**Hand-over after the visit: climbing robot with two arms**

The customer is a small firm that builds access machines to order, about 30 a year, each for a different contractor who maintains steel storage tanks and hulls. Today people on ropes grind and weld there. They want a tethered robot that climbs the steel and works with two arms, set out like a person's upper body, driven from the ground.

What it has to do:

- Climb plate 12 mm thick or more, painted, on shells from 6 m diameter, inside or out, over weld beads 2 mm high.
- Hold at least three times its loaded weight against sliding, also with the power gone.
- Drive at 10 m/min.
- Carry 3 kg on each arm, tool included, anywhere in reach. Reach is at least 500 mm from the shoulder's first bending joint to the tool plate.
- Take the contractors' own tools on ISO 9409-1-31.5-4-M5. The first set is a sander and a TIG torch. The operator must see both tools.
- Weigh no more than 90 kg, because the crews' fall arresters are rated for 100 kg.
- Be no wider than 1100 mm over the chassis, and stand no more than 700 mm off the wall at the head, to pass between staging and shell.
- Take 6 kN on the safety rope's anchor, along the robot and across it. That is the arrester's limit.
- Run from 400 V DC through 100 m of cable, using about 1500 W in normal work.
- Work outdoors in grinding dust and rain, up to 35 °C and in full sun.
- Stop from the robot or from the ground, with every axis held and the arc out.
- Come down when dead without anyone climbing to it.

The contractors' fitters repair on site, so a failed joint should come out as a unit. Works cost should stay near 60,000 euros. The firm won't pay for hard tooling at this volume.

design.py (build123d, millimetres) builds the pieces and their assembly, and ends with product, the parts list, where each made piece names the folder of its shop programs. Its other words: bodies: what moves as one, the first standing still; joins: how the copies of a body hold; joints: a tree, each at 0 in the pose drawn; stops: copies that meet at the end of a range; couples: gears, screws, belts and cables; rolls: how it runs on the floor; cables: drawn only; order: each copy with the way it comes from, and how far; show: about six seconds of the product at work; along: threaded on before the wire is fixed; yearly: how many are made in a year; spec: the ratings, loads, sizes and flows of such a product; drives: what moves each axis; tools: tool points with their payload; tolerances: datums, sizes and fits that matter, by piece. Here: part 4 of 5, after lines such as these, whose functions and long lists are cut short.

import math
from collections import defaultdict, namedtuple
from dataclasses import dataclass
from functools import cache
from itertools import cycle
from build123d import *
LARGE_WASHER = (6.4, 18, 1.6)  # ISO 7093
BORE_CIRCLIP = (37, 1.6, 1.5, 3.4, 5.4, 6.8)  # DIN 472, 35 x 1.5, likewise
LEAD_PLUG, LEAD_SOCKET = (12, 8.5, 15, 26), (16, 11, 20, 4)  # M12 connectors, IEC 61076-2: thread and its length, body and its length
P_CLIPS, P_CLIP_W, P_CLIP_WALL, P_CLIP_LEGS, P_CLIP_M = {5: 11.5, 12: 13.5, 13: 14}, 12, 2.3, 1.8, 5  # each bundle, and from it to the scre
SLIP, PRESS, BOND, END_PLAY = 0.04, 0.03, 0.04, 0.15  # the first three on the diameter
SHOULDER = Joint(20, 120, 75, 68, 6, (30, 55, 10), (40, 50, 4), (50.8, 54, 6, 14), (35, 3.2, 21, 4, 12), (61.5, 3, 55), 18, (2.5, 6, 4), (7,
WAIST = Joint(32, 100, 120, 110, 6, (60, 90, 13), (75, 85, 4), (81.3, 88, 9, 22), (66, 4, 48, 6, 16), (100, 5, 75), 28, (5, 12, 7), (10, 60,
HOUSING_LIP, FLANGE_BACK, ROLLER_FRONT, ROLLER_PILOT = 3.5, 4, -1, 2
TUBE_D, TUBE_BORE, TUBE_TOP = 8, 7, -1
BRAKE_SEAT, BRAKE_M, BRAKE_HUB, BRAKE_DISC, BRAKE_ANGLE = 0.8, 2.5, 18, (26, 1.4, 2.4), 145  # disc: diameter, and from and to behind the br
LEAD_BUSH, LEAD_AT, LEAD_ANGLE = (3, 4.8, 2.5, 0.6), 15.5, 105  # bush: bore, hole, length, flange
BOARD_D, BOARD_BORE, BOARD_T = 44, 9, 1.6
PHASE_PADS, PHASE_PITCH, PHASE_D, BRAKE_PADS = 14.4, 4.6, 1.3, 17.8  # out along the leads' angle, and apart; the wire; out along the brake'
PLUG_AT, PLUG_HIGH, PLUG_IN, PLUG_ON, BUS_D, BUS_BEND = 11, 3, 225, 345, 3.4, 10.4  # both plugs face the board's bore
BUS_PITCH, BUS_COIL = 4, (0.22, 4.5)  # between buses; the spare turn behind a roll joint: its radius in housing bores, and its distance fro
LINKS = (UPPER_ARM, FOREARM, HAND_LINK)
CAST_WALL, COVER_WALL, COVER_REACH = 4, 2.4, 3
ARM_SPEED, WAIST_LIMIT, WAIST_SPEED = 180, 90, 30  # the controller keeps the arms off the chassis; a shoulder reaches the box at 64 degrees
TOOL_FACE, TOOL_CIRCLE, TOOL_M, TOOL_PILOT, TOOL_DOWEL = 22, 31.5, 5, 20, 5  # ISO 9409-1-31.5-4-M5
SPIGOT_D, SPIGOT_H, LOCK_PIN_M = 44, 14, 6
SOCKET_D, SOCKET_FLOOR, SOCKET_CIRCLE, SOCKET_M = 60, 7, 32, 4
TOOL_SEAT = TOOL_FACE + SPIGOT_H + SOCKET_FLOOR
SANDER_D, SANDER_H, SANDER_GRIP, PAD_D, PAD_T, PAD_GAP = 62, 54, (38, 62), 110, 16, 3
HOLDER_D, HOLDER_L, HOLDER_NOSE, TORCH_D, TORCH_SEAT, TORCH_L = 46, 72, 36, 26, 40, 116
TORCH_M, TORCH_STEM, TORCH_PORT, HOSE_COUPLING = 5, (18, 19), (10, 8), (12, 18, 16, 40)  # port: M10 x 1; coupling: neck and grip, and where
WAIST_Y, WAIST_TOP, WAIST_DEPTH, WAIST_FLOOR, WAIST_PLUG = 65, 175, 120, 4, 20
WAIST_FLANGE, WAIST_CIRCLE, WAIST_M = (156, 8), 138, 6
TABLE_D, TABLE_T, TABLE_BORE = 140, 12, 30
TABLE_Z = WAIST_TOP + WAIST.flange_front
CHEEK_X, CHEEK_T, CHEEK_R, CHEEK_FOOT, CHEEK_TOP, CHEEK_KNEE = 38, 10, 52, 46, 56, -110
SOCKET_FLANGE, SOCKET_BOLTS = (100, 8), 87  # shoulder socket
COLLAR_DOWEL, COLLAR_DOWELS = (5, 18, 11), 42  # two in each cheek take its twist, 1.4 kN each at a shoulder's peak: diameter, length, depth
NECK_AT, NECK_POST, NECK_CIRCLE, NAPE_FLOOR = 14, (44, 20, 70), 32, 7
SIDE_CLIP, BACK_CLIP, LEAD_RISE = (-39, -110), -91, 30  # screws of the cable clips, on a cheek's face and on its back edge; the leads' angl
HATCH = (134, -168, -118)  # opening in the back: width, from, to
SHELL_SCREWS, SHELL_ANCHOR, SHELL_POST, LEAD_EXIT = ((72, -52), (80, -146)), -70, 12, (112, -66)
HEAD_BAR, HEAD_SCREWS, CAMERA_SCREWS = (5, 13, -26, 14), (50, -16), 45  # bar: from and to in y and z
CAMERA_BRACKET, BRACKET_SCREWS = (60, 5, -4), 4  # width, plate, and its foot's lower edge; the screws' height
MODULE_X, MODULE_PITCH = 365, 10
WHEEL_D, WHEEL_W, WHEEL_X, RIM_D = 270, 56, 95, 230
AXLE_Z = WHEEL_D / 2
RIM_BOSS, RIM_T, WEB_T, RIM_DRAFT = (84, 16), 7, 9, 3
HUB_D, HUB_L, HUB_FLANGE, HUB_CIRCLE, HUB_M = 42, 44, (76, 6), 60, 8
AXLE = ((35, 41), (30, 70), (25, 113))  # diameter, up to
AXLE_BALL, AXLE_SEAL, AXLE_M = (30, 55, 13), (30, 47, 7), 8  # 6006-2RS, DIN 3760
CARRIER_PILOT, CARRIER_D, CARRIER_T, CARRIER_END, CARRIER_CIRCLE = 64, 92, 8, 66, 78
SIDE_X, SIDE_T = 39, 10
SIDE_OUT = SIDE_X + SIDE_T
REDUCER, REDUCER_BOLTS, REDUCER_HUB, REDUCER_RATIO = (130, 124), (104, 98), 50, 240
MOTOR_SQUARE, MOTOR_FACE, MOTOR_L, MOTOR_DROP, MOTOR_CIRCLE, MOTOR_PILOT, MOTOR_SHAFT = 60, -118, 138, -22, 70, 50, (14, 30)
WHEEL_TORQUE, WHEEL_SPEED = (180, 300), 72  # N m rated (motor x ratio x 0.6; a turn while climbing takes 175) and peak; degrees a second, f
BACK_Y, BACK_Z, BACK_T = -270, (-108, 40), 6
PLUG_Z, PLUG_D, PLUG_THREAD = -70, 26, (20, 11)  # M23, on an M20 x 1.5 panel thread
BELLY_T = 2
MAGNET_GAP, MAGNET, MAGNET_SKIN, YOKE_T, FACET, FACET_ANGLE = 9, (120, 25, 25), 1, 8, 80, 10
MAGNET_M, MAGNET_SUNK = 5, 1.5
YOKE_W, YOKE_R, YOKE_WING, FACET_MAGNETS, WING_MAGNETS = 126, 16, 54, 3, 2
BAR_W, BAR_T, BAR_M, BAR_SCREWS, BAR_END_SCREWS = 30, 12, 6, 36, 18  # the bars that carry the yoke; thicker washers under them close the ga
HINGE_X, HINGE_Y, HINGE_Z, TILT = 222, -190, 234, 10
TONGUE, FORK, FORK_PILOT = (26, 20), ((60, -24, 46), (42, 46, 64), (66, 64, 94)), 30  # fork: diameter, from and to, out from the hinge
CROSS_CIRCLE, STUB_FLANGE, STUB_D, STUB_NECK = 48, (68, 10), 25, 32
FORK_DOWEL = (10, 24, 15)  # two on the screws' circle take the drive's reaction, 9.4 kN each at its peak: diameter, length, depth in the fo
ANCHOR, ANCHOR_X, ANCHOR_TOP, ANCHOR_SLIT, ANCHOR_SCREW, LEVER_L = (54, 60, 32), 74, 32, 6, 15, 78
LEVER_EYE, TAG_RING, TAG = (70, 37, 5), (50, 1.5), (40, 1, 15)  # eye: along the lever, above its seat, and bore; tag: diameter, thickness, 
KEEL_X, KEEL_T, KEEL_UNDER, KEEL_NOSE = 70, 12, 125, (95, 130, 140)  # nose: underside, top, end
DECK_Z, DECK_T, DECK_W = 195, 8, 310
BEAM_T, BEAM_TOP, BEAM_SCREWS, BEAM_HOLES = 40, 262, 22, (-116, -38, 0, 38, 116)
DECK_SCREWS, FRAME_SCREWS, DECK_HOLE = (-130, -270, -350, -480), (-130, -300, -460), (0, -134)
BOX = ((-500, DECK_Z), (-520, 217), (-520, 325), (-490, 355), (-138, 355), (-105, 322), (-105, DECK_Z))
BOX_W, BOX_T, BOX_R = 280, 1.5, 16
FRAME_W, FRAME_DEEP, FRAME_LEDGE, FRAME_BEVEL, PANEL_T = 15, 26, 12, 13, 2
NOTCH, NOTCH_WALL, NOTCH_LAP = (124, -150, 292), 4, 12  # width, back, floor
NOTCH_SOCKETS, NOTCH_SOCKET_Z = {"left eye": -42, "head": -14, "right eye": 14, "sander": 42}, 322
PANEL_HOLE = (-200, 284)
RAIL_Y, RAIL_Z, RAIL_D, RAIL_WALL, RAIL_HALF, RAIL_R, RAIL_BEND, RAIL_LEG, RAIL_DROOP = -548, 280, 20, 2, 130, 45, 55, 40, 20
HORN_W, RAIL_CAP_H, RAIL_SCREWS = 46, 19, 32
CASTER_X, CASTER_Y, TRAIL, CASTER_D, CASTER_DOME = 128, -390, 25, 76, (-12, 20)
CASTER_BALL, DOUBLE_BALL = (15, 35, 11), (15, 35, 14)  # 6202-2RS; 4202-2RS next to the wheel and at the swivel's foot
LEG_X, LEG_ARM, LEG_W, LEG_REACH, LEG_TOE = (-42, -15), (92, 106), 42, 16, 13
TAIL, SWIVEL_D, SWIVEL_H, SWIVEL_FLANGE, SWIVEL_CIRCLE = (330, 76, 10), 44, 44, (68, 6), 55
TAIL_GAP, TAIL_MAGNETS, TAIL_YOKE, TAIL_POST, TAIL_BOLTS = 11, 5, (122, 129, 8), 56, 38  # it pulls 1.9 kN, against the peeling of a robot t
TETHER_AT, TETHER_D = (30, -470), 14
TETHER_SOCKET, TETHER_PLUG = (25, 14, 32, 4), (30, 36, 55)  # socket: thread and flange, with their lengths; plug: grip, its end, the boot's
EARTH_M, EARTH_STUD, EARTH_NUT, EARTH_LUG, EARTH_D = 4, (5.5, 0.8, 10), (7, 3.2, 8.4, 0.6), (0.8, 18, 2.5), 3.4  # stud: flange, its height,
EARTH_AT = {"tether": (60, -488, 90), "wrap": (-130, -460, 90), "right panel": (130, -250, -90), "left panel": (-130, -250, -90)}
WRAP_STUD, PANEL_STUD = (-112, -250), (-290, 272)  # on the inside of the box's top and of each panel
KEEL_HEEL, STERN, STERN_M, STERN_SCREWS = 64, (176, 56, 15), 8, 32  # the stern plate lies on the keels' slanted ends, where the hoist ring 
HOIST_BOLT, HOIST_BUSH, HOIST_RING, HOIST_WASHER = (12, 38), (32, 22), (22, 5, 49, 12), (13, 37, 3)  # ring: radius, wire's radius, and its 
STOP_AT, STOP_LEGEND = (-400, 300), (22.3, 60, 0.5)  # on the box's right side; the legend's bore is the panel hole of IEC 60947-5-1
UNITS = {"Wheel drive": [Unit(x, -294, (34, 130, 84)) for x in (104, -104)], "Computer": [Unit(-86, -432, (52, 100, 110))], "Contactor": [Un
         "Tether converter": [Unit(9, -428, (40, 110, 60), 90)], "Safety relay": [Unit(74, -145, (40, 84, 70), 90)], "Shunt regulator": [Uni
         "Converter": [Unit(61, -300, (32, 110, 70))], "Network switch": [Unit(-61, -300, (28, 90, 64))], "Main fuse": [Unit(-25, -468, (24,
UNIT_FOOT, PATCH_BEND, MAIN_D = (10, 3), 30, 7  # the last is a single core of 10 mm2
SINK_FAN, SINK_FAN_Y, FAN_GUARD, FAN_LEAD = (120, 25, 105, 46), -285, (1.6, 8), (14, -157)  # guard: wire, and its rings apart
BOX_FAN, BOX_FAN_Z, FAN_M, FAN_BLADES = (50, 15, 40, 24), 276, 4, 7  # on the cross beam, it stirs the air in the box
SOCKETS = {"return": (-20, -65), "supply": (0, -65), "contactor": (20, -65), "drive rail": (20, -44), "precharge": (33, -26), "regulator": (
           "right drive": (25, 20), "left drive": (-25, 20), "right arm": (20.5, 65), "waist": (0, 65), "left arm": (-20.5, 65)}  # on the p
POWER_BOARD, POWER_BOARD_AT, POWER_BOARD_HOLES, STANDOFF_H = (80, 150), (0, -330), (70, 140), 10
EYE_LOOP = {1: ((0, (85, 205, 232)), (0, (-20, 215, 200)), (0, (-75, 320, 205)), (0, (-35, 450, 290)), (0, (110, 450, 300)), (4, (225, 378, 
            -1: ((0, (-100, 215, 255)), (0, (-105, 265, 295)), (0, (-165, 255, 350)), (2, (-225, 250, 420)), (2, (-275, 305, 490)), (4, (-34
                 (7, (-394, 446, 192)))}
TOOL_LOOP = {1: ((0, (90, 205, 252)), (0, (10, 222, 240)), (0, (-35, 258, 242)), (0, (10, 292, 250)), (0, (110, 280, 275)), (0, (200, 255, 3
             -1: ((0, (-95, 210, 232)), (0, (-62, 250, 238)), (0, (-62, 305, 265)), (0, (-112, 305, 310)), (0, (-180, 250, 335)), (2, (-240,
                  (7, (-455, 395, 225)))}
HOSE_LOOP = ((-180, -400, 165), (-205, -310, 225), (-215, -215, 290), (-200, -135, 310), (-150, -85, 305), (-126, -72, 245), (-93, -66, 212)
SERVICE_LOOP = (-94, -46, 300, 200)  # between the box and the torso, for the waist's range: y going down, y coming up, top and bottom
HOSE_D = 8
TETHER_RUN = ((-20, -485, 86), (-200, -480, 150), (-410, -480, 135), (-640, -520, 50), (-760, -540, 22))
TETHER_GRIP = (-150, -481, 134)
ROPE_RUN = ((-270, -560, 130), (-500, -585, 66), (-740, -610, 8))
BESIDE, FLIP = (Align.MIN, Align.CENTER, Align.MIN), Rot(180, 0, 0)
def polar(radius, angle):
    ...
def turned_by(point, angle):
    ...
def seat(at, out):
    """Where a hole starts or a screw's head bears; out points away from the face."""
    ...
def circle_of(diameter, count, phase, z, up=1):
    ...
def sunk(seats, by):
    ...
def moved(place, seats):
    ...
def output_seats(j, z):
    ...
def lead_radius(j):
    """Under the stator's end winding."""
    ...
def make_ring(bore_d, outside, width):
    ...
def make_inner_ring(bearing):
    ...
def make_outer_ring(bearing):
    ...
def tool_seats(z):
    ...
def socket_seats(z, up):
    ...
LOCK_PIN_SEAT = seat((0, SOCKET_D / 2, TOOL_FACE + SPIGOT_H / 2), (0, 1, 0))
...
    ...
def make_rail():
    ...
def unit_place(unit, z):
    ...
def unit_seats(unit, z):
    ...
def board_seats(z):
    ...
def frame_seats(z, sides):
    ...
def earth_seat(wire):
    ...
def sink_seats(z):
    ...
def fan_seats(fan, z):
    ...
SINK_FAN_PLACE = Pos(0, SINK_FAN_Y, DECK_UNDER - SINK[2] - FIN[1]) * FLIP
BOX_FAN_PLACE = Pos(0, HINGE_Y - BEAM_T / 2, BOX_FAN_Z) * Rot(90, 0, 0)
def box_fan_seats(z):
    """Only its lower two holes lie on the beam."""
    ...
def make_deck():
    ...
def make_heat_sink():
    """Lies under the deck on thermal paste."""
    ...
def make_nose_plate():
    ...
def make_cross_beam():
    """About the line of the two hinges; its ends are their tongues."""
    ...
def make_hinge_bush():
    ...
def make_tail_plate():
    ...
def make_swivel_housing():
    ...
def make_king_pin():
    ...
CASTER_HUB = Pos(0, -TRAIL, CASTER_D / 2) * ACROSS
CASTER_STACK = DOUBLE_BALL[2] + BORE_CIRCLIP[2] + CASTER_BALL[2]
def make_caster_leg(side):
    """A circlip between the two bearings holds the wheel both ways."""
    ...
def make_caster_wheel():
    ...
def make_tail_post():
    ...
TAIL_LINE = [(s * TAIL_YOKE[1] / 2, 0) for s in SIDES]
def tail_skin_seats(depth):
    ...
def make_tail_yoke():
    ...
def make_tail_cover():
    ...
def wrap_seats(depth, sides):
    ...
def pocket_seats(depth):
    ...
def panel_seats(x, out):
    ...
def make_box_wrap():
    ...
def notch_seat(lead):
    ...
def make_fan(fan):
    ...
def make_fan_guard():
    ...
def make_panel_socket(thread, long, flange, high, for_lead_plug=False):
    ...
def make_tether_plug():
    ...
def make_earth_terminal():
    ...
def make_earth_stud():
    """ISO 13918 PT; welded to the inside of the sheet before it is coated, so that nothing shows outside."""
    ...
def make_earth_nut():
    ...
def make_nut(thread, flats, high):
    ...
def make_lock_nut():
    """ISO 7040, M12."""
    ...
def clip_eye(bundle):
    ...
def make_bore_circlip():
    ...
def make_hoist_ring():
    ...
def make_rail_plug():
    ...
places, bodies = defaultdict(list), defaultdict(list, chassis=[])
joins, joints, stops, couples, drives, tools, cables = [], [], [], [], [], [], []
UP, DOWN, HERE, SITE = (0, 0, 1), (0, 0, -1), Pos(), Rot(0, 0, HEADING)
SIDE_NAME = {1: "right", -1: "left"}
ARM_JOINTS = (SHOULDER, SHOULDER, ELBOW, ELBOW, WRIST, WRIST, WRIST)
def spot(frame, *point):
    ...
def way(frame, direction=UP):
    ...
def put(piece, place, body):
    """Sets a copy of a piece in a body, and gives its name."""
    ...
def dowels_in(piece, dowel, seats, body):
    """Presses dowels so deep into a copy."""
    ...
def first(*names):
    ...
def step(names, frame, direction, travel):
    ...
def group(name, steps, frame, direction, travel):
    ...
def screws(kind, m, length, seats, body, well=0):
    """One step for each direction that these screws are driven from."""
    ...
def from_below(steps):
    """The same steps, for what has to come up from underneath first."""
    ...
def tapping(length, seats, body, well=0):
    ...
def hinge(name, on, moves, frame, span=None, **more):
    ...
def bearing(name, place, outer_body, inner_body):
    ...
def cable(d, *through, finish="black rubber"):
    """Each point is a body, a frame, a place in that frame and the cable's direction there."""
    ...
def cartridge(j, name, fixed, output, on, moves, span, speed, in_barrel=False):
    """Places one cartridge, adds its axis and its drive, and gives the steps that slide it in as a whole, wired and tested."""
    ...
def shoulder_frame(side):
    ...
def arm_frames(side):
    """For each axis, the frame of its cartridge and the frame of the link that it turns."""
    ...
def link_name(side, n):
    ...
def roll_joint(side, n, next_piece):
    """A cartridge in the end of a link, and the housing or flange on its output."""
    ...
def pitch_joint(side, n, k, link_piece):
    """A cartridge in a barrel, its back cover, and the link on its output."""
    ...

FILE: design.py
def tool(side):
    """The sander on the right arm, the torch on the left; each on a coupling that one pin locks."""
    frame, body = arm_frames(side)[6][1], link_name(side, 7)
    eye = frame * eye_place(side)
    if side > 0:
        work = [first(put("Sander", frame, body), put("Sanding pad", frame, "sanding pad"))]
        hinge("sanding pad", body, "sanding pad", frame * Pos(0, 0, TOOL_SEAT + SANDER_H))
        drives.append({"joint": "sanding pad", "by": work[0]["put"], "rated": 0.3, "peak": 0.9, "speed": 48000})
    else:
        work = [first(put("Torch holder", frame, body)), step(put("Torch", frame, body), frame, UP, TORCH_SEAT + 5), *screws("Set screw", TORCH_M, 10, [frame * TORCH_SCREW], body)]
    lead, inlet = ("Sander plug", frame * SANDER_INLET) if side > 0 else ("Hose coupling", frame * TORCH_INLET)
    spigot, socket, pin = put("Coupling spigot", frame, body), put("Coupling socket", frame, body), put("Lock pin", frame * LOCK_PIN_SEAT, body)
    work += [step(socket, frame, DOWN, 10), *screws("Sunk screw", SOCKET_M, 16, moved(frame, socket_seats(TOOL_FACE + SPIGOT_H, -1)), body),
             step(put("Camera stalk", frame, body), frame * STALK_SEAT, UP, 12), step(put("Tool camera", eye, body), eye, UP, 10)]
    tools.append({"on": f"Tool flange-{SIDES.index(side) + 1}", "at": spot(frame, 0, 0, TOOL_FACE), "payload_kg": 3})
    return [step(spigot, frame, UP, 10), *screws("Cap screw", TOOL_M, 16, moved(frame, tool_seats(TOOL_FACE + SPIGOT_H - 6)), body),
            *group(f"{SIDE_NAME[side]} tool", work, frame, UP, SPIGOT_H + 5), step(pin, frame * LOCK_PIN_SEAT, UP, SOCKET_D + 10),
            step(put(lead, inlet, body), inlet, UP, 30), step(put("Camera plug", eye * CAMERA_INLET, body), eye * CAMERA_INLET, UP, 12)]


def arm(side):
    steps = []
    for n, (k, housing, link) in enumerate(zip(LINKS, ("Shoulder housing", "Elbow housing", "Wrist housing"), ("Upper arm", "Forearm", "Hand link"))):
        steps += roll_joint(side, 2 * n, housing) + pitch_joint(side, 2 * n + 1, k, link)
    return steps + roll_joint(side, 6, "Tool flange") + tool(side)


# ---------------------------------------------------------------- waist, torso and head


def head():
    t, ahead = "torso", (0, 1, 0)
    shell, visor = put("Head shell", HEAD_PLACE, t), put("Visor", HEAD_PLACE, t)
    joins.append([visor, shell, "glue"])
    lens = HEAD_PLACE * CAMERA_PLACE
    camera = [first(put("Camera bracket", HEAD_PLACE, t)), step(put("Head camera", lens, t), lens, ahead, 10), *screws("Cap screw", 3, 10, moved(lens, camera_seats(-CAMERA_BRACKET[1])), t)]
    face = [first(shell), *group("head camera", camera, HEAD_PLACE, ahead, 100), *tapping(16, moved(HEAD_PLACE, camera_seats(HEAD_BAR[0], BRACKET_SCREWS)), t), step(visor, HEAD_PLACE, (0, 1, 0.5), 60)]
    return [step(put("Nape", HEAD_PLACE, t), TORSO_PLACE, UP, 70), *screws("Cap screw", 4, 16, moved(TORSO_PLACE, neck_seats(NECK_TOP + NAPE_FLOOR, 1)), t),
            *group("face", face, HEAD_PLACE, ahead, 160), *tapping(13, moved(HEAD_PLACE, head_seats(HEAD_BAR[0] - 4)), t, 90)]


# The clips that hold the leads inside the torso: each one's bundle, and its place.
CLIPS = {**{side: (bundle, Plane((side * (CHEEK_X + CHEEK_T), *SIDE_CLIP), x_dir=(0, *polar(1, 90 + LEAD_RISE)), z_dir=(side, 0, 0)).location) for side, bundle in zip(SIDES, (12, 13))},
         0: (5, Plane((CHEEK_MID, -CHEEK_R, BACK_CLIP), x_dir=(1, 0, 0), z_dir=(0, -1, 0)).location)}


def rubber_bush(piece, place, wall, body="chassis"):
    bush = put(piece, place, body)
    joins.append([bush, wall, "press"])
    return step(bush, place, UP, 12)


def upper_body():
    t, table, cheeks, housing = "torso", Pos(0, WAIST_Y, TABLE_Z), (CHEEK_MID, -CHEEK_MID), put("Waist housing", WAIST_PLACE, "chassis")
    steps = [step(housing, HERE, UP, WAIST_DEPTH), *screws("Cap screw", WAIST_M, 16, moved(Pos(0, WAIST_Y), waist_seats(NOSE_TOP + WAIST_FLANGE[1])), "chassis"),
             rubber_bush("Cable bush", WAIST_PLACE * WAIST_INLET, housing), rubber_bush("Blanking plug", WAIST_PLACE * Pos(0, 0, -WAIST_DEPTH) * FLIP, housing),
             *cartridge(WAIST, "waist", WAIST_PLACE, WAIST_PLACE, "chassis", t, [-WAIST_LIMIT, WAIST_LIMIT], WAIST_SPEED)]
    column = [first(turntable := put("Turntable", table, t)), rubber_bush("Turntable bush", table * Pos(0, 0, TABLE_T), turntable, t)]
    for x in cheeks:
        cheek = put("Cheek", TORSO_PLACE * Pos(x, 0, 0), t)
        column += group(f"pinned {cheek}", [first(cheek), dowels_in(cheek, COLLAR_DOWEL, moved(TORSO_PLACE, collar_dowel_seats(CHEEK_TOP, (x,))), t)], HERE, UP, 10)
    column += screws("Sunk screw", 5, 25, moved(table, cheek_foot_seats(0, cheeks)), t)
    collar = [first(put("Collar plate", TORSO_PLACE, t)), step(put("Neck post", TORSO_PLACE * Pos(0, NECK_AT, COLLAR_TOP), t), TORSO_PLACE, UP, 10), *screws("Cap screw", 4, 16, moved(TORSO_PLACE, neck_seats(CHEEK_TOP, -1)), t),
              step(put("Yoke", TORSO_PLACE, t), TORSO_PLACE, UP, 130), *tapping(16, moved(TORSO_PLACE, yoke_seats(CHEEK_TOP)), t)]
    steps += [*group("column", column, HERE, UP, 15), *screws("Cap screw", WAIST.out[2], 20, moved(table, output_seats(WAIST, TABLE_T)), t)]
    for frame in map(shoulder_frame, SIDES):
        sealed = [first(socket := put("Shoulder socket", frame, t)), rubber_bush("Shoulder bush", frame * Pos(0, 0, -SOCKET_L - 4) * FLIP, socket, t)]
        steps += [*group(f"sealed {socket}", sealed, frame, UP, 10), *screws("Cap screw", 5, 16, moved(frame, circle_of(SOCKET_BOLTS, 6, 0, SOCKET_FLANGE[1] - SOCKET_L)), t)]
    for bundle, place in CLIPS.values():
        steps += [step(put(f"P-clip {bundle}", TORSO_PLACE * place, t), TORSO_PLACE * place, UP, 20), *screws("Cap screw", P_CLIP_M, 10, [TORSO_PLACE * place * Pos(0, 0, P_CLIP_LEGS)], t)]
    steps += [{"put": [put("Chest shell", TORSO_PLACE, t)], "path": [way(TORSO_PLACE, (0, 26, 0)), way(HERE, (0, 120, 0))]},
              *group("collar", collar, TORSO_PLACE, UP, 60), *screws("Cap screw", 4, 16, moved(TORSO_PLACE, collar_screw_seats(COLLAR_TOP, cheeks)), t, 30),
              step(put("Back shell", TORSO_PLACE, t), TORSO_PLACE, (0, -1, 0), 70), *screws("Cap screw", 4, 12, moved(TORSO_PLACE, [shell_anchor_seat(x, -CHEEK_R - 4) for x in cheeks]), t, 25),
              *tapping(16, moved(TORSO_PLACE, shell_seats(-4)), t, 80)]
    return steps + head() + arm(1) + arm(-1)


# ---------------------------------------------------------------- drive modules


def module_frame(side):
    return Pos(side * MODULE_X, 0, AXLE_Z)


def clamp_lever(lug, body, tagged):
    """The right one carries the robot's tag on a wire ring."""
    lever, (along, above, eye), (inside, wire) = put("Clamp lever", lug, body), LEVER_EYE, TAG_RING
    if not tagged:
        return [step(lever, lug, UP, 55)]
    link = Pos(0, (inside + eye) / 2 - SLIP)
    middle = lug * Pos(along, -wire / 3, above) * link
    ring, tag = put("Tag ring", middle * ACROSS, body), put("Tag", middle * link, body)
    joins.extend([[ring, lever, "linked"], [tag, ring, "linked"]])
    return group("tagged lever", [first(lever, tag), {"put": [ring], "in_place": "opened"}], lug, UP, 55)


def drive_module(side):
    name, m = SIDE_NAME[side], module_frame(side)
    body, axle, spins, pitched, along = f"{name} module", f"{name} wheels", f"{name} wheel motor", m * PITCHED, m * ACROSS
    motor, plates, pin = pitched * MOTOR_PLACE, (SIDE_MID, -SIDE_MID), Pos(side * HINGE_X, HINGE_Y, HINGE_Z)
    gearbox = [put("Wheel reducer case", pitched, body), put("Wheel reducer output", along, axle), put("Wheel reducer input", motor, spins)]
    servo = [put("Wheel motor", motor, body), put("Wheel motor shaft", motor, spins)]
    shaft, keys = put("Axle", along, axle), [along * floor.location for _, floor in key_places()]
    hinge(f"{name} tilt", "chassis", body, pin * Rot(-90, 0, 0), [-TILT, TILT], holds_by="load")  # it follows a curved shell
    hinge(axle, body, axle, along)
    hinge(spins, body, spins, motor)
    couples.append({"follows": spins, "drive": axle, "ratio": REDUCER_RATIO, "between": [gearbox[2], gearbox[1]], "unit": True})
    drives.append({"joint": axle, "by": servo, "rated": WHEEL_TORQUE[0], "peak": WHEEL_TORQUE[1], "speed": WHEEL_SPEED, "brake": True})
    steps = [first(*gearbox), step(servo, motor, UP, 40), *screws("Cap screw", 5, 16, moved(motor, circle_of(MOTOR_CIRCLE, 4, 45, 8)), body),
             *group(f"{name} axle", [first(shaft), step(put("Reducer key", keys[0], axle), keys[0], UP, 10)], along, UP, 170)]
    for out in SIDES:
        end, label = along if out > 0 else along * FLIP, f"{name} module, {SIDE_NAME[out]}"
        plate = [first(put("Side plate", m * Pos(out * SIDE_MID, 0, 0), body)), step(put(f"{SIDE_NAME[out].title()} hood trim", pitched, body), end, UP, 10), *tapping(19, moved(pitched, trim_seats(out * SIDE_X, -out)), body)]
        carrier, seal = put("Bearing carrier", end, body), put("Axle seal", end * Pos(0, 0, SIDE_OUT + CARRIER_T), body)
        ball = bearing("Axle bearing", end * Pos(0, 0, AXLE[0][1]), body, axle)
        shim = put("Axle shim", end * Pos(0, 0, SHIM_AT), body)  # tacked in, so that it stays upright while the carrier slides on
        joins.extend([[seal, carrier, "press"], [shim, carrier, "glue"], [ball[1], shaft, "press"]])
        lined = [first(carrier), step(seal, end, UP, 12), step(shim, end, DOWN, 25)]
        steps += [step(ball, end, UP, 80), *group(f"{label} plate", plate, end, UP, 90), *group(f"{label} carrier", lined, end, UP, 85),
                  *screws("Cap screw", 6, 16, moved(end, circle_of(CARRIER_CIRCLE, 4, 0, SIDE_OUT + CARRIER_T)), body), *screws("Cap screw", 8, 25, moved(pitched, reducer_seats(out * SIDE_OUT, out)), body)]
    steps += [step(put("Wheel key", key, axle), key, UP, 10) for key in keys[1:]]
    outward, fork = m * CROSS_AT * Rot(0, side * 90, 0), put("Hinge fork", fork_place := pin * Rot(0, side * 90, 0), body)
    pinned = [first(fork), dowels_in(fork, FORK_DOWEL, moved(fork_place, fork_dowel_seats(FORK[2][2])), body)]
    stub, anchor, lug = put("Anchor stub", outward, body), put("Rope anchor", anchor_place := m * CROSS_AT * Pos(side * (ANCHOR_X + ANCHOR[2] / 2), 0, 0), body), anchor_place * LEVER_SEAT
    joins.append([anchor, stub, "clamp"])
    nut = pitched * PLUG_PLACE * Pos(0, 0, -BACK_T) * FLIP
    back = [first(put("Back plate", pitched, body)), step([put(f"Module {part}", pitched * PLUG_PLACE, body) for part in ("socket", "plug")], pitched * PLUG_PLACE, UP, 12), step(put("Socket nut", nut, body), nut, UP, 10)]
    steps += [step(put("Module spacer", outward, body), pitched, UP, 110), *group(f"{name} fork", pinned, outward, DOWN, 15), step(stub, outward, UP, 15),
              *screws("Bright screw", 8, 130, moved(outward, circle_of(CROSS_CIRCLE, 4, 45, SIDE_OUT + STUB_FLANGE[1])), body),
              step(put("Back bar", pitched, body), pitched, (0, -1, 0), 20), *screws("Cap screw", 4, 16, [pitched * back_bar_seat(s * SIDE_OUT, s) for s in SIDES], body),
              *group(f"{name} back", back, pitched, (0, -1, 0), 15), *screws("Bright screw", 5, 16, moved(pitched, back_seats(BACK_Y - BACK_T, plates) + back_row_seats(BACK_Y - BACK_T)), body),
              step(put("Hood", pitched, body), pitched, UP, 200), *screws("Button screw", 4, 10, moved(pitched, hood_seats(0, plates)), body),
              step(anchor, outward, UP, 45), *clamp_lever(lug, body, side > 0)]
    pivot = put("Hinge pin", head := pin * Rot(-90, 0, 0) * Pos(0, 0, -FORK[0][0] / 2), body)
    joins.append([pivot, fork, "press"])
    stops.extend({"joint": f"{name} tilt", "at": at, "between": [fork, "Cross beam-1"]} for at in (-TILT, TILT))
    return [*group(body, steps, HERE, (side, 0, 0), 70), step(pivot, HERE, (0, -1, 0), 75), {"put": [put("Circlip", head * Pos(0, 0, PIN_GROOVE), body)], "in_place": "opened"}]


def magnet_set(yoke, spots, end_piece, frame, body):
    """Each block is wound down onto its glue along two brass studs in its own screw holes; its screws then take their places, one after the other."""
    magnets, steps = [put(kind, place, body) for kind, place in halbach(spots)], []
    for magnet, (kind, place) in zip(magnets, halbach(spots)):
        joins.append([magnet, yoke, "glue"])
        steps += [step(magnet, place, UP, 15), *screws("Stainless screw", MAGNET_M, 30, moved(place, magnet_seats(kind, MAGNET[2] - MAGNET_SUNK)), body)]
    for s in SIDES:
        end = put(end_piece, frame * Pos(s * (MAGNET[0] + MAGNET_SKIN) / 2, 0, 0), body)
        joins.append([end, magnets[len(magnets) // 2], "glue"])
        steps.append(step(end, frame, (s, 0, 0), 10))
    return steps


def running_gear(side):
    """The magnets go in before the belly plate and the wheels, as one set that comes out again by the screws behind the wheels."""
    name, m = SIDE_NAME[side], module_frame(side)
    body, axle, along, steps = f"{name} module", f"{name} wheels", m * ACROSS, []
    magnets = [first(yoke := put("Magnet yoke", m, body))]
    for bar in moved(m, BAR_PLACES):
        magnets += [step([put("Large washer", s, body) for s in moved(bar, bar_seats(-LARGE_WASHER[2]))], bar, UP, 10), step(put("Yoke bar", bar, body), bar, UP, 10), *screws("Cap screw", BAR_M, 20, moved(bar, bar_seats(BAR_T)), body)]
    magnets += [*magnet_set(yoke, moved(m, magnet_places()), "Magnet cover end", m, body), step(put("Magnet cover", m, body), along, UP, YOKE_W + 5), *screws("Button screw", 3, 8, moved(m, skin_seats(0)), body)]
    steps += [*group(f"{name} magnets", magnets, m, DOWN, 40), *from_below(screws("Cap screw", BAR_M, 20, moved(m, on_bars(bar_end_seats(SIDE_OUT, 1) + bar_end_seats(-SIDE_OUT, -1))), body, 17)),
              step(put("Belly plate", m * BELLY_PLACE, body), m * BELLY_PLACE, UP, 10), *screws("Button screw", 4, 10, moved(m, belly_seats(-BELLY_T, (SIDE_MID, -SIDE_MID))), body)]
    for out in SIDES:
        end = along if out > 0 else along * FLIP
        rim, tyre, hub = (put(piece, end * Pos(0, 0, WHEEL_X), axle) for piece in ("Wheel rim", "Tyre", "Wheel hub"))
        joins.append([tyre, rim, "glue"])
        cap = end * Pos(0, 0, AXLE[1][1] + HUB_L)
        wheel = [first(rim), {"put": [tyre], "in_place": "poured"}, step(hub, end, DOWN, 50), *screws("Cap screw", HUB_M, 20, moved(end, hub_seats(WHEEL_X - RIM_BOSS[1] / 2 - HUB_FLANGE[1])), axle)]
        steps += [*group(f"{name} module, {SIDE_NAME[out]} wheel", wheel, end, UP, 70), step(put("Hub cap", cap, axle), end, UP, 20), *from_below(screws("Cap screw", AXLE_M, 20, [cap * Pos(0, 0, 4)], axle, 7))]
    return steps


# ---------------------------------------------------------------- centre frame and box


def washer_and_screw(place, body):
    return [step(put("Large washer", place, body), place, UP, 10), *screws("Cap screw", 6, 12, [place * Pos(0, 0, LARGE_WASHER[2])], body)]


def caster(side):
    name, axis = SIDE_NAME[side], Pos(side * CASTER_X, CASTER_Y, 0)
    swivels, rolls, foot = f"{name} caster", f"{name} caster wheel", axis * Pos(0, 0, KEEL_UNDER)
    hub = axis * Pos(0, -TRAIL, CASTER_D / 2) * Rot(0, side * 90, 0)
    hinge(swivels, "chassis", swivels, axis)
    hinge(rolls, swivels, rolls, axis * CASTER_HUB)
    leg, pin = put(f"{name.title()} caster leg", axis, swivels), put("King pin", axis, swivels)
    inner, outer = (bearing(kind, hub * Pos(0, 0, LEG_X[1] - deep), swivels, rolls) for kind, deep in (("Caster bearing", CASTER_STACK), ("Double-row bearing", DOUBLE_BALL[2])))
    circlip = put("Bore circlip", hub * Pos(0, 0, LEG_X[1] - DOUBLE_BALL[2] - BORE_CIRCLIP[2]), swivels)
    lower, upper = (bearing(kind, foot * Pos(0, 0, z), "chassis", swivels) for kind, z in (("Double-row bearing", 0), ("Caster bearing", SWIVEL_H - CASTER_BALL[2])))
    joins.extend([[pin, leg, "press"], [inner[0], leg, "press"], [outer[0], leg, "press"], [lower[1], pin, "press"], [upper[1], pin, "press"]])
    # The king pin stands on the anvil while its bearings are pressed on, and on its other end for the leg.
    swivel = [first(pin), step(lower, HERE, UP, SWIVEL_H + 5), step(put("Swivel housing", foot, "chassis"), HERE, UP, SWIVEL_H + 5), step(upper, HERE, UP, 15)]
    fitted_leg = [first(leg), {"put": [circlip], "in_place": "opened"}, step(inner, hub, DOWN, 15), step(outer, hub, UP, 20)]
    return [*group(f"{name} swivel", swivel, HERE, UP, 40), *screws("Bright screw", 5, 16, moved(foot, circle_of(SWIVEL_CIRCLE, 4, 45, SWIVEL_FLANGE[1])), "chassis"),
            *group(swivels, fitted_leg, HERE, DOWN, 20), *washer_and_screw(axis * Pos(0, 0, LEG_ARM[0]) * FLIP, swivels),
            step(put("Caster wheel", hub, rolls), hub, UP, 30), *washer_and_screw(hub * Pos(0, 0, LEG_X[1] - CASTER_STACK - END_PLAY) * FLIP, rolls),
            *washer_and_screw(foot * Pos(0, 0, SWIVEL_H + END_PLAY), swivels)]


def tail():
    c, plate, low = "chassis", Pos(0, CASTER_Y, TAIL_UNDER), Pos(0, CASTER_Y, TAIL_YOKE_Z)
    magnets = [first(yoke := put("Tail yoke", low, c)), step(put("Tail post", low * Pos(0, 0, TAIL_YOKE[2]), c), HERE, UP, 10), *screws("Sunk screw", 6, 20, moved(low, circle_of(TAIL_BOLTS, 4, 45, 0, -1)), c),
               *magnet_set(yoke, magnet_row(low * FLIP, TAIL_MAGNETS), "Tail cover end", low, c), step(put("Tail cover", low, c), HERE, DOWN, 40), *screws("Button screw", 3, 8, moved(low, tail_skin_seats(0)), c)]
    steps = [first(put("Tail plate", plate, c)), *caster(1), *caster(-1), *group("tail magnets", magnets, HERE, DOWN, 120), *screws("Cap screw", 6, 20, moved(plate, circle_of(TAIL_BOLTS, 4, 45, TAIL[2])), c)]
    return [*group("tail", steps, HERE, DOWN, 60), *screws("Bright screw", 8, 25, seats_at(KEELS, TAIL_YS, TAIL_UNDER, -1), c)]


def cooling():
    c, guard = "chassis", SINK_FAN_PLACE * Pos(0, 0, SINK_FAN[1])
    cooler = [first(put("Heat sink", HERE, c)), step(put("Sink fan", SINK_FAN_PLACE, c), HERE, DOWN, 10), step(put("Fan guard", guard, c), HERE, DOWN, 10),
              *screws("Bright screw", FAN_M, 60, moved(guard, fan_seats(SINK_FAN, FAN_GUARD[0])), c)]
    return [*group("cooler", cooler, HERE, DOWN, 100), *screws("Sunk screw", FAN_M, 16, sink_seats(DECK_Z), c), rubber_bush("Fan lead bush", Pos(*FAN_LEAD, DECK_Z), "Deck-1")]

def centre_frame():
    c, tether, inside = "chassis", Pos(*TETHER_AT, DECK_UNDER) * FLIP, STERN_PLACE * FLIP
    keels = [first(put("Stern plate", STERN_PLACE, c)), step([put("Keel", Pos(x, 0, 0), c) for x in KEELS], inside, UP, 10),
             *screws("Sunk screw", STERN_M, 30, moved(STERN_PLACE, stern_seats(KEELS, STERN[2])), c), step(put("Hoist ring", HOIST_PLACE, c), HOIST_PLACE, UP, HOIST_BOLT[1] + 4),
             step(put("Hoist washer", inside, c), inside, UP, 28), step(put("Hoist nut", inside * Pos(0, 0, HOIST_WASHER[2]), c), inside, UP, 25)]
    bow, corners = Pos(0, RAIL_Y, RAIL_Z) * Rot(-RAIL_DROOP, 0, 0), [Vector(*corner) for corner in rail_corners()]
    beam, rail, caps = put("Cross beam", Pos(0, HINGE_Y, HINGE_Z), c), put("Rail", bow, c), [put("Rail cap", Pos(x, RAIL_Y, RAIL_Z), c) for x in KEELS]
    steps = [first(put("Deck", HERE, c)), *group("keels", keels, HERE, DOWN, 20), *screws("Sunk screw", 6, 20, seats_at(KEELS, DECK_SCREWS, DECK_Z), c),
             step(put("Nose plate", Pos(0, WAIST_Y, KEEL_NOSE[1]), c), HERE, UP, 10), *screws("Cap screw", 6, 20, seats_at(KEELS, NOSE_YS, NOSE_TOP), c),
             step([put(f"Tether {part}", tether, c) for part in ("socket", "plug")], tether, UP, 20), step(put("Tether socket nut", Pos(*TETHER_AT, DECK_Z), c), HERE, UP, 15), *cooling(),
             step([put("Earth terminal", earth_seat(wire), c) for wire in EARTH_AT], HERE, UP, 10), *screws("Bright screw", EARTH_M, 8, sunk(map(earth_seat, EARTH_AT), -EARTH_LUG[0]), c),
             rubber_bush("Cable bush", Pos(*DECK_HOLE, DECK_Z), "Deck-1"), step(beam, HERE, UP, 10), *screws("Cap screw", 8, 90, seats_at(KEELS, BEAM_YS, BEAM_TOP), c)]
    for out in SIDES:
        bushes = [put("Hinge bush", seat((s * HINGE_X, HINGE_Y + out * BEAM_T / 2, HINGE_Z), (0, out, 0)), c) for s in SIDES]
        joins.extend([bush, beam, "press"] for bush in bushes)
        steps.append(step(bushes, HERE, (0, out, 0), 20))
    ends = [bow * seat(tip, tip - knee) for tip, knee in (corners[:2], corners[:1:-1])]
    plugs = [put("Rail plug", end, c) for end in ends]
    joins.extend([*([rail, cap, "clamp"] for cap in caps), *([plug, rail, "press"] for plug in plugs)])
    return steps + [*group("rail", [first(rail), *(step(plug, end, UP, 15) for plug, end in zip(plugs, ends))], HERE, UP, 20), step(caps, HERE, UP, 20), *screws("Cap screw", 5, 30, seats_at(KEELS, RAIL_YS, RAIL_Z + RAIL_CAP_H), c)]


def equipment():
    c = "chassis"
    steps = [step(put("Box fan", BOX_FAN_PLACE, c), BOX_FAN_PLACE, UP, 10), *screws("Cap screw", FAN_M, 25, box_fan_seats(BOX_FAN[1]), c),
             step([put("Standoff", s, c) for s in board_seats(DECK_Z)], HERE, UP, 10), step(put("Power board", Pos(*POWER_BOARD_AT, DECK_Z + STANDOFF_H), c), HERE, UP, 10),
             *screws("Cap screw", 3, 6, board_seats(DECK_Z + STANDOFF_H + BOARD_T), c)]
    for piece, units in UNITS.items():
        steps += [step([put(piece, unit_place(unit, DECK_Z), c) for unit in units], HERE, UP, 10), *screws("Cap screw", 4, 10, [s for unit in units for s in unit_seats(unit, DECK_Z + UNIT_FOOT[1])], c)]
    return steps


STOP_PLACE = Pos(BOX_W / 2 + FRAME_W + PANEL_T, *STOP_AT) * ACROSS

STUD_PLACES = {wire: Plane(at, x_dir=(0, -1, 0), z_dir=inward).location for wire, at, inward in
               (("wrap", (*WRAP_STUD, BOX[3][1] - BOX_T), DOWN), *((f"{SIDE_NAME[s]} panel", (s * (BOX_W / 2 + FRAME_W), *PANEL_STUD), (-s, 0, 0)) for s in SIDES))}


def lug_place(wire):
    return STUD_PLACES[wire] * Pos(0, 0, EARTH_STUD[1])


def earthed(sheet, wire):
    """A sheet of the lid with its stud, and the end of its earth strap."""
    c, place, lug = "chassis", STUD_PLACES[wire], lug_place(wire)
    joins.append([stud := put("Earth stud", place, c), sheet, "weld"])
    return [first(sheet), step(stud, place, UP, 10), step(put("Earth terminal", lug, c), place, UP, 12), step(put("Earth nut", lug * Pos(0, 0, EARTH_LUG[0]), c), place, UP, 12)]


def box_lid():
    """It goes on when the buses are plugged in. Its own leads are plugged, and the fuses changed, through the side panels; the earth straps are long enough to stay on."""
    c, seats = "chassis", [("Sander" if lead == "sander" else "Camera", notch_seat(lead)) for lead in NOTCH_SOCKETS]
    pocket = [first(put("Cable pocket", HERE, c)), step([put(f"{kind} socket", s, c) for kind, s in seats], HERE, (0, 1, 0), 15),
              step([put("Pocket socket nut", s * Pos(0, 0, -NOTCH_WALL) * FLIP, c) for _, s in seats], HERE, (0, -1, 0), 12)]
    lid, panels = [*earthed(put("Box wrap", HERE, c), "wrap"), *group("pocket", pocket, HERE, (0, -1, -1), 20), *tapping(9.5, pocket_seats(0), c)], []
    stop = [step(put("Stop legend", STOP_PLACE, c), STOP_PLACE, UP, 10), step(put("Stop button", STOP_PLACE * Pos(0, 0, STOP_LEGEND[2]), c), STOP_PLACE, UP, 20),
            step(put("Stop contact block", STOP_PLACE * Pos(0, 0, -PANEL_T), c), STOP_PLACE, DOWN, 20)]
    for s, piece, fitted in ((1, "Stop panel", stop), (-1, "Side panel", [])):
        middle, out = Pos(s * (BOX_W / 2 + FRAME_W + PANEL_T / 2), 0, 0), (s, 0, 0)
        lid += [step(put(f"{SIDE_NAME[s].title()} box frame", HERE, c), HERE, out, 35), *tapping(9.5, wrap_seats(0, (s,)), c)]
        panel = [*earthed(put(piece, middle, c), f"{SIDE_NAME[s]} panel"), step(put("Grommet", middle * Pos(0, *PANEL_HOLE) * ACROSS, c), HERE, out, 10), *fitted]
        panels += [*group(f"{SIDE_NAME[s]} panel", panel, HERE, out, 50), *tapping(13, panel_seats(s * (BOX_W / 2 + FRAME_W + PANEL_T), s), c)]
    return [*group("lid", lid + panels, HERE, UP, 170), *tapping(19, frame_seats(DECK_UNDER, SIDES), c), step([put(f"{kind} plug", s * Pos(0, 0, LEAD_SOCKET[3]), c) for kind, s in seats], HERE, (0, 1, 0), 15)]


order = centre_frame() + equipment() + drive_module(1) + drive_module(-1) + upper_body() + box_lid() + tail() + running_gear(1) + running_gear(-1)


# ================================================================ cables

AHEAD, BACK = (0, 1, 0), (0, -1, 0)


def on_chassis(at, toward):
    return "chassis", HERE, at, toward


def hanging(start, points, end=None):
    """The points of a free loop, each heading from the one before it to the one after."""
    ends = [(frame * Pos(*at)).position for _, frame, at, _ in filter(None, (start, end))]
    line = [ends[0], *(Vector(*at) for _, at in points), ends[1] if end else Vector(*points[-1][1])]
    return [(body, HERE, at, tuple((after - before).normalized())) for (body, at), before, after in zip(points, line, line[2:])]


def plug(j, fixed, body, angle, arriving):
    return body, fixed, (*polar(PLUG_AT, angle), j.board_back - PLUG_HIGH), (*polar(1 if arriving else -1, angle), 0)


def through_joint(j, fixed, on, moves):
    """From the board's second plug round the board's bush into the wire tube, and along it."""
    start = BUS_BEND - (TUBE_BORE - BUS_D - 0.1) / 2
    bend = [(on, fixed, (*polar(start - BUS_BEND * s, PLUG_ON), j.board_back - PLUG_HIGH + BUS_BEND * (1 - c)), (*polar(-c, PLUG_ON), s)) for c, s in (polar(1, 45), polar(1, 90))]
    return [plug(j, fixed, on, PLUG_ON, False), *bend, (moves, fixed, (0, 0, j.flange_front - 8.4), UP)]


def motor_and_brake_leads(j, fixed, on):
    """The three phases lie together in the rear plate's bush and the brake's notch, and part to their pads."""
    for k in (-1, 0, 1):
        wire, pad = Vector(*polar(lead_radius(j), LEAD_ANGLE)) - Vector(*polar(0.6 * PHASE_D, LEAD_ANGLE - 120 * k)), Vector(*turned_by((PHASE_PADS, k * PHASE_PITCH), LEAD_ANGLE))
        cable(PHASE_D, *((on, fixed, (wire.X, wire.Y, z), DOWN) for z in (j.stack_back - j.motor[2], j.brake_back + 1)),
              (on, fixed, (pad.X, pad.Y, j.board_front + PHASE_D / 2), tuple(pad - wire - Vector(0, 0, 1))), finish="orange plastic")
    pads = polar(BRAKE_PADS, BRAKE_ANGLE)
    cable(1.5, (on, fixed, (*pads, j.brake_back), DOWN), (on, fixed, (*pads, j.board_front), DOWN), finish="blue plastic")


def from_behind(j, fixed, body):
    """To the board of a roll joint, with a spare turn: it is plugged in outside the bore, and coils up as the cartridge slides in."""
    radius, last = BUS_COIL[0] * j.d, PLUG_IN + 90 - 720
    middle = Vector(*polar(radius, PLUG_IN - 90), j.board_back - BUS_COIL[1])
    coil = [(body, fixed, tuple(middle + Vector(*polar(radius, last * k / 5), BUS_PITCH * (k / 5 - 1))), (*polar(1, last * k / 5 - 90), 0.05)) for k in range(6)]
    return [*coil, plug(j, fixed, body, PLUG_IN, True)]


def arm_bus(side):
    frames = arm_frames(side)
    for n, (j, (fixed, _)) in enumerate(zip(ARM_JOINTS, frames)):
        motor_and_brake_leads(j, fixed, link_name(side, n))
    for n, k in zip((0, 2, 4), LINKS):
        h, (roll, housing), (pitch, link), (before, body, after) = k.housing, frames[n], frames[n + 1], (link_name(side, n + i) for i in range(3))
        z, _, y0, y1, _ = h.rows[4]
        cable(BUS_D, *through_joint(h.joint, roll, before, body), (body, housing, (0, (y0 + y1) / 2, z - 4), (0, -0.8, 1)), (body, pitch, (0, BOARD_D / 2 + 9, h.joint.plate_back - 7), (0, -1, -0.8)),
              (body, pitch, (0, BOARD_D / 2 - 1, h.joint.board_back - 2.4), (0, -1, -0.4)), (body, pitch, (-2, 8, h.joint.board_back - 4), BACK), plug(h.joint, pitch, body, PLUG_IN, True))
        way_y = h.front + h.joint.flange_front + 2.2
        cable(BUS_D, *through_joint(h.joint, pitch, body, after), (after, link, (0, way_y, BUS_BEND), UP), (after, link, (0, way_y, k.rows[1][0]), UP),
              (after, link, (0, sum(k.rows[4][2:4]) / 2 + CAST_WALL, k.rows[4][0]), (0, -1, 0.8)), *from_behind(k.joint, frames[n + 2][0], after))


def under_deck(socket, x):
    """From the power board through the cross beam and the deck into the waist housing."""
    low = WAIST_TOP + WAIST_INLET.position.Z
    return [on_chassis((SOCKETS[socket][0], POWER_BOARD_AT[1] + POWER_BOARD[1] / 2 - 2, DECK_Z + STANDOFF_H + 5), AHEAD), on_chassis((x, HINGE_Y - BEAM_T / 2, (BEAM_TOP + DECK_Z) / 2), AHEAD),
            on_chassis((x, HINGE_Y + BEAM_T / 2, (BEAM_TOP + DECK_Z) / 2), AHEAD), *(on_chassis((x, DECK_HOLE[1], z), DOWN) for z in (DECK_Z + 2, DECK_UNDER)), on_chassis((x, DECK_HOLE[1] + 30, 110), (0, 1, -1)),
            on_chassis((x, WAIST_Y - WAIST.skin / 2 - 4, low), AHEAD), on_chassis((x, WAIST_Y - 30, low), AHEAD)]


def waist_cables():
    motor_and_brake_leads(WAIST, WAIST_PLACE, "chassis")
    cable(BUS_D, *under_deck("waist", 0), ("chassis", WAIST_PLACE, (8, -16, WAIST.board_back - 10), (0, 1, 0.3)), plug(WAIST, WAIST_PLACE, "chassis", PLUG_IN, True))
    for side in SIDES:
        x, socket = side * (BUS_D / 2 + 0.05), shoulder_frame(side)
        cable(BUS_D, *under_deck(f"{SIDE_NAME[side]} arm", side * BUS_PITCH), ("chassis", WAIST_PLACE, (x, -BUS_BEND, WAIST_INLET.position.Z), AHEAD), ("chassis", WAIST_PLACE, (x, 0, WAIST.board_back - 1), UP),
              ("torso", WAIST_PLACE, (x, 0, FLANGE_BACK), UP), ("torso", WAIST_PLACE, (side * BUS_PITCH / 2, 0, WAIST.flange_front + TABLE_T + 2), UP), ("torso", TORSO_PLACE, (side * 6, 0, -60), UP),
              ("torso", TORSO_PLACE, (side * CHEEK_X, 0, 0), (side, 0, 0)), ("torso", socket, (0, 0, -SOCKET_L), UP), ("torso", socket, (4, 24, SHOULDER.board_back - 22), UP), *from_behind(SHOULDER, socket, "torso"))


def unit_top(piece, n, dx, dy, leaving):
    unit = UNITS[piece][n]
    return on_chassis((unit.x + dx, unit.y + dy, DECK_Z + unit.size[2]), UP if leaving else DOWN)


def terminal(socket, leaving):
    return on_chassis((POWER_BOARD_AT[0] + SOCKETS[socket][0], POWER_BOARD_AT[1] + SOCKETS[socket][1], DECK_Z + STANDOFF_H + 12), UP if leaving else DOWN)


def patch(d, start, end, top, finish="black rubber"):
    """From one unit to the next inside the box: up, along at that height, and down."""
    a, b = (Vector(*tuple((frame * Pos(*at)).position)[:2], top) for _, frame, at, _ in (start, end))
    run = (b - a).normalized() * PATCH_BEND
    tops = [a + run, b - run] if (b - a).length > 2.5 * PATCH_BEND else [(a + b) / 2]
    cable(d, start, *(on_chassis(tuple(at), tuple(run)) for at in tops), end, finish=finish)


def tether_pins(dx, dy):
    return on_chassis((TETHER_AT[0] + dx, TETHER_AT[1] + dy, DECK_UNDER + TETHER_SOCKET[1]), UP)


def tether_cables():
    radius, _, out, above = HOIST_RING
    boot, eye = on_chassis((*TETHER_AT, DECK_UNDER - TETHER_PLUG[2]), DOWN), ("chassis", HOIST_PLACE, (0, out + radius, above), AHEAD)
    cable(TETHER_D, boot, *hanging(boot, [("chassis", at) for at in TETHER_RUN]))
    cable(8, eye, *hanging(eye, [("chassis", at) for at in ROPE_RUN]), finish="white plastic")
    cable(4, eye, on_chassis(TETHER_GRIP, (-1, 1, 0)), finish="stainless steel")
    patch(6, tether_pins(0, 5), unit_top("Tether converter", 0, 40, 4, False), 280, "orange plastic")
    patch(5, tether_pins(-6, 0), unit_top("Network switch", 0, 0, -36, False), 312, "blue plastic")
    patch(4, tether_pins(-5, -7), unit_top("Rescue relay", 0, 12, -6, False), 348, "white plastic")


def earth_cables():
    """From the tether to the deck, and from the deck a strap with slack to the wrap and to each panel."""
    def barrel_end(lug, leaving):
        return "chassis", lug, (EARTH_LUG[1], 0, EARTH_LUG[2]), (1 if leaving else -1, 0, 0)

    (x, y, _), (wrap_x, wrap_y, _) = EARTH_AT["tether"], EARTH_AT["wrap"]
    runs = {"tether": [tether_pins(7, -6), on_chassis((x - 8, y + 21, DECK_Z + 32), (0.4, 1, 0)), on_chassis((x, y + 37, DECK_Z + 16), DOWN)],
            "wrap": [barrel_end(lug_place("wrap"), True), on_chassis((wrap_x, wrap_y + 70, BOX_FAN_Z), DOWN)]}
    for wire in ("right panel", "left panel"):
        runs[wire] = [barrel_end(lug_place(wire), True), on_chassis((EARTH_AT[wire][0], PANEL_STUD[0] - 76, (PANEL_STUD[1] + DECK_Z) / 2), DOWN)]
    for wire, run in runs.items():
        cable(EARTH_D, *run, barrel_end(earth_seat(wire), False), finish="green plastic")


def stop_cables():
    """From the safety relay to both wheel drives, both contactors, the tether's welder loop and stop loop, its own supply, the precharge socket and the computer; and to the button."""
    ends = [(unit_top("Wheel drive", 0, 0, 45, False), 300), *((unit_top("Contactor", n, -17, -4, False), 322 + 5 * n) for n in (0, 1)), ((*tether_pins(9, 3)[:3], DOWN), 314), ((*tether_pins(4, -2)[:3], DOWN), 320),
            (unit_top("Converter", 0, 0, 30, False), 296), (terminal("precharge", False), 304), (unit_top("Computer", 0, -10, 36, False), 328), (unit_top("Wheel drive", 1, 0, 45, False), 336)]
    for k, (end, top) in enumerate(ends):
        patch(3, unit_top("Safety relay", 0, 32 - 4 * k, -16, True), end, top, "yellow plastic")
    x = STOP_PLACE.position.X - 64
    cable(3, unit_top("Safety relay", 0, 36, -16, True), on_chassis((x + 20, HINGE_Y, 322), BACK), on_chassis((x, STOP_AT[0] + 30, STOP_AT[1] + 12), (0, -1, -0.4)), ("chassis", STOP_PLACE, (0, 0, -46), UP), finish="yellow plastic")


def box_cables():
    patch(MAIN_D, unit_top("Tether converter", 0, 48, -10, True), unit_top("Main fuse", 0, 15, 0, False), 294, "red plastic")
    patch(MAIN_D, unit_top("Main fuse", 0, -15, 0, True), terminal("supply", False), 272, "red plastic")
    patch(MAIN_D, unit_top("Tether converter", 0, 20, -14, True), terminal("return", False), 288)
    patch(MAIN_D, terminal("contactor", True), unit_top("Contactor", 1, -12, -10, False), 296, "red plastic")
    patch(MAIN_D, unit_top("Contactor", 1, 4, -10, True), unit_top("Contactor", 0, 4, 10, False), 286, "red plastic")
    patch(MAIN_D, unit_top("Contactor", 0, -12, 10, True), terminal("drive rail", False), 286, "red plastic")
    patch(5, terminal("regulator", True), unit_top("Shunt regulator", 0, -10, -10, False), 318, "red plastic")
    patch(4, terminal("converter", True), unit_top("Converter", 0, 0, -30, False), 296, "red plastic")
    patch(4, unit_top("Converter", 0, 0, -46, True), unit_top("Computer", 0, 10, -20, False), 336)
    patch(3, unit_top("Converter", 0, 0, -10, True), unit_top("Network switch", 0, 0, -10, False), 300)
    patch(5, unit_top("Network switch", 0, 0, -24, True), unit_top("Computer", 0, 10, 36, False), 330, "blue plastic")
    patch(3, unit_top("Computer", 0, 10, 10, True), terminal("computer", False), 334, "green plastic")
    for n, side in enumerate(SIDES):
        patch(7, terminal(f"{SIDE_NAME[side]} drive", True), unit_top("Wheel drive", n, 0, 10, False), 312, "red plastic")
        patch(4, unit_top("Rescue relay", 0, side * 4 + 6, 6, True), unit_top("Wheel drive", n, -side * 8, 26, False), 308 + 18 * (side > 0), "white plastic")
        module, pitched, panel = f"{SIDE_NAME[side]} module", module_frame(side) * PITCHED, BOX_W / 2 + FRAME_W
        cable(10, on_chassis((side * UNITS["Wheel drive"][0].x, UNITS["Wheel drive"][0].y + UNITS["Wheel drive"][0].size[1] / 2, 262), (0, 1, 0.5)), on_chassis((side * (panel - 6), *PANEL_HOLE), (side, 0, 0)),
              on_chassis((side * (panel + 10), *PANEL_HOLE), (side, 0, 0)), (module, pitched, (-side * 90, -268, 92), (side, -0.6, -0.3)), (module, pitched, (-side * 14, BACK_Y - 32, 30), (side * 0.4, 0, -1)),
              (module, pitched * PLUG_PLACE, (0, PLUG_REACH, PLUG_OUT), BACK))
        cable(6, (module, pitched * PLUG_PLACE, (0, 0, -PLUG_THREAD[1]), DOWN), (module, pitched * MOTOR_PLACE, (0, PLUG_Z - MOTOR_DROP + 2, MOTOR_L - 22), DOWN))


def fan_cables():
    (x, y), edge = FAN_LEAD, SINK_FAN[0] / 2
    cable(LEAD_BUSH[0], unit_top("Converter", 0, -8, 16, True), on_chassis((UNITS["Converter"][0].x - 8, -252, 290), AHEAD), ("chassis", BOX_FAN_PLACE, (BOX_FAN[0] / 2, 10, BOX_FAN[1] / 2), (-1, 0, 0)))
    cable(LEAD_BUSH[0], unit_top("Converter", 0, -8, 44, True), on_chassis((34, HINGE_Y - 10, 284), (-0.4, 1, 0)), *(on_chassis((x, y, z), DOWN) for z in (BEAM_TOP - 10, DECK_Z + 2, DECK_UNDER)),
          ("chassis", SINK_FAN_PLACE, (x, -edge - 40, SINK_FAN[1] / 2), AHEAD), ("chassis", SINK_FAN_PLACE, (x, -edge, SINK_FAN[1] / 2), AHEAD))


def into_hatch(x, z=0):
    return "torso", TORSO_PLACE, (x, -78, sum(HATCH[1:]) / 2 + z), (0, *polar(1, LEAD_RISE))


def from_pocket(lead, d, source, x, z=0):
    """From a unit to a socket of the pocket; then from its plug, with slack for the waist, into the hatch."""
    at, (down, up, top, bottom) = NOTCH_SOCKETS[lead], SERVICE_LOOP
    bend = bottom + (up - down) / 2
    loop = [((at, down, top), DOWN), ((at, down, bend), DOWN), (((at + x) / 2, (down + up) / 2, bottom), (x - at, up - down, 0)), ((x, up, bend), UP), ((x, up, top + z - 8), UP)]
    cable(d, source, ("chassis", notch_seat(lead), (0, 0, -LEAD_SOCKET[1]), UP))
    return [("chassis", notch_seat(lead), (0, 0, LEAD_SOCKET[3] + LEAD_PLUG[3]), UP), *(on_chassis(*point) for point in loop), into_hatch(x, z)]


def through_clip(clip, aside=0):
    bundle, place = CLIPS[clip]
    eye = TORSO_PLACE * place * clip_eye(bundle)
    ahead = 1 if (place * Pos(0, 1, 0)).position.dot(Vector(0, 1, 1)) > place.position.dot(Vector(0, 1, 1)) else -1
    return [("torso", eye, (aside, s * ahead * P_CLIP_W / 2, 0), (0, ahead, 0)) for s in (-1, 1)]


def out_of_chest(side, d, dx, loop, end):
    """Through the clip on that side, where the two leads lie one over the other, and through the chest, where they lie side by side."""
    x, z = side * (LEAD_EXIT[0] + dx), LEAD_EXIT[1]
    inside = [("torso", TORSO_PLACE, (x, y, z), AHEAD) for y in (30, 76)]
    return [*through_clip(side, math.copysign(CLIPS[side][0] - d, -dx) / 2), *inside, *hanging(inside[-1], [(link_name(side, n), at) for n, at in loop], end), end]


def outer_leads():
    cable(5, *from_pocket("head", 5, unit_top("Network switch", 0, 0, 10, True), 14), *through_clip(0), ("torso", TORSO_PLACE, (0, NECK_AT, 30), UP), ("torso", TORSO_PLACE, (0, NECK_AT, NECK_TOP + NAPE_FLOOR), UP),
          ("torso", HEAD_PLACE, (0, -34, -14), (0, 0.4, 1)), ("torso", HEAD_PLACE, (0, HEAD_BAR[0], HEAD_BAR[3] + 20), AHEAD), ("torso", HEAD_PLACE * CAMERA_PLACE, (0, 0, 0), AHEAD))
    frames = {side: arm_frames(side)[6][1] for side in SIDES}
    for side in SIDES:
        eye = (link_name(side, 7), frames[side] * eye_place(side) * CAMERA_INLET, (0, 0, LEAD_PLUG[3]), DOWN)
        cable(5, *from_pocket(f"{SIDE_NAME[side]} eye", 5, unit_top("Network switch", 0, 0, 30 - side * 8, True), side * 56, 8), *out_of_chest(side, 5, -4, EYE_LOOP[side], eye))
    grip = (link_name(1, 7), frames[1] * SANDER_INLET, (0, 0, LEAD_PLUG[3]), DOWN)
    cable(6, *from_pocket("sander", 6, terminal("sander", True), 58, -8), *out_of_chest(1, 6, 3.5, TOOL_LOOP[1], grip))
    torch = (link_name(-1, 7), frames[-1] * TORCH_INLET, (0, 0, HOSE_COUPLING[3]), DOWN)
    outside = on_chassis(TETHER_RUN[1], (1, 0.6, 0))
    cable(HOSE_D, outside, *hanging(outside, [("chassis", at) for at in HOSE_LOOP], into_hatch(-58, -8)), into_hatch(-58, -8), *out_of_chest(-1, HOSE_D, 3.5, TOOL_LOOP[-1], torch))


waist_cables()
tether_cables()
earth_cables()
stop_cables()
box_cables()
fan_cables()
outer_leads()
for arm_side in SIDES:
    arm_bus(arm_side)


def copies(piece, shape):
    return [place * shape for place in places[piece]]


if __name__ == "__main__":
    assembly = Compound(children=[
        *copies("Deck", make_deck()),  # Deck
        *copies("Keel", make_keel()),  # Keel
        *copies("Stern plate", make_stern_plate()),  # Stern plate
        *copies("Heat sink", make_heat_sink()),  # Heat sink
        *copies("Sink fan", make_fan(SINK_FAN)),  # Sink fan
        *copies("Fan guard", make_fan_guard()),  # Fan guard
        *copies("Box fan", make_fan(BOX_FAN)),  # Box fan
        *copies("Nose plate", make_nose_plate()),  # Nose plate
        *copies("Cross beam", make_cross_beam()),  # Cross beam
        *copies("Hinge bush", make_hinge_bush()),  # Hinge bush
        *copies("Rail", make_rail()),  # Rail
        *copies("Rail plug", make_rail_plug()),  # Rail plug
        *copies("Rail cap", make_rail_cap()),  # Rail cap
        *copies("Tail plate", make_tail_plate()),  # Tail plate
        *copies("Tail post", make_tail_post()),  # Tail post
        *copies("Tail yoke", make_tail_yoke()),  # Tail yoke
        *copies("Tail cover", make_tail_cover()),  # Tail cover
        *copies("Tail cover end", make_cover_end(TAIL_LINE)),  # Tail cover end
        *copies("Swivel housing", make_swivel_housing()),  # Swivel housing
        *copies("King pin", make_king_pin()),  # King pin
        *copies("Caster wheel", make_caster_wheel()),  # Caster wheel
        *copies("Right caster leg", make_caster_leg(1)),  # Right caster leg
        *copies("Left caster leg", make_caster_leg(-1)),  # Left caster leg
        *copies("Caster bearing outer ring", make_outer_ring(CASTER_BALL)),  # Caster bearing outer ring
        *copies("Caster bearing inner ring", make_inner_ring(CASTER_BALL)),  # Caster bearing inner ring
        *copies("Double-row bearing outer ring", make_outer_ring(DOUBLE_BALL)),  # Double-row bearing outer ring
        *copies("Double-row bearing inner ring", make_inner_ring(DOUBLE_BALL)),  # Double-row bearing inner ring
        *copies("Bore circlip", make_bore_circlip()),  # Bore circlip
        *copies("Tether socket", make_panel_socket(*TETHER_SOCKET)),  # Tether socket
        *copies("Tether plug", make_tether_plug()),  # Tether plug
        *copies("Tether socket nut", make_nut(TETHER_SOCKET[0], 30, 4)),  # Tether socket nut
        *copies("Earth terminal", make_earth_terminal()),  # Earth terminal
        *copies("Earth stud", make_earth_stud()),  # Earth stud
        *copies("Earth nut", make_earth_nut()),  # Earth nut
        *copies("Hoist ring", make_hoist_ring()),  # Hoist ring
        *copies("Hoist washer", make_ring(*HOIST_WASHER)),  # Hoist washer
        *copies("Hoist nut", make_lock_nut()),  # Hoist nut
        *copies("Box wrap", make_box_wrap()),  # Box wrap
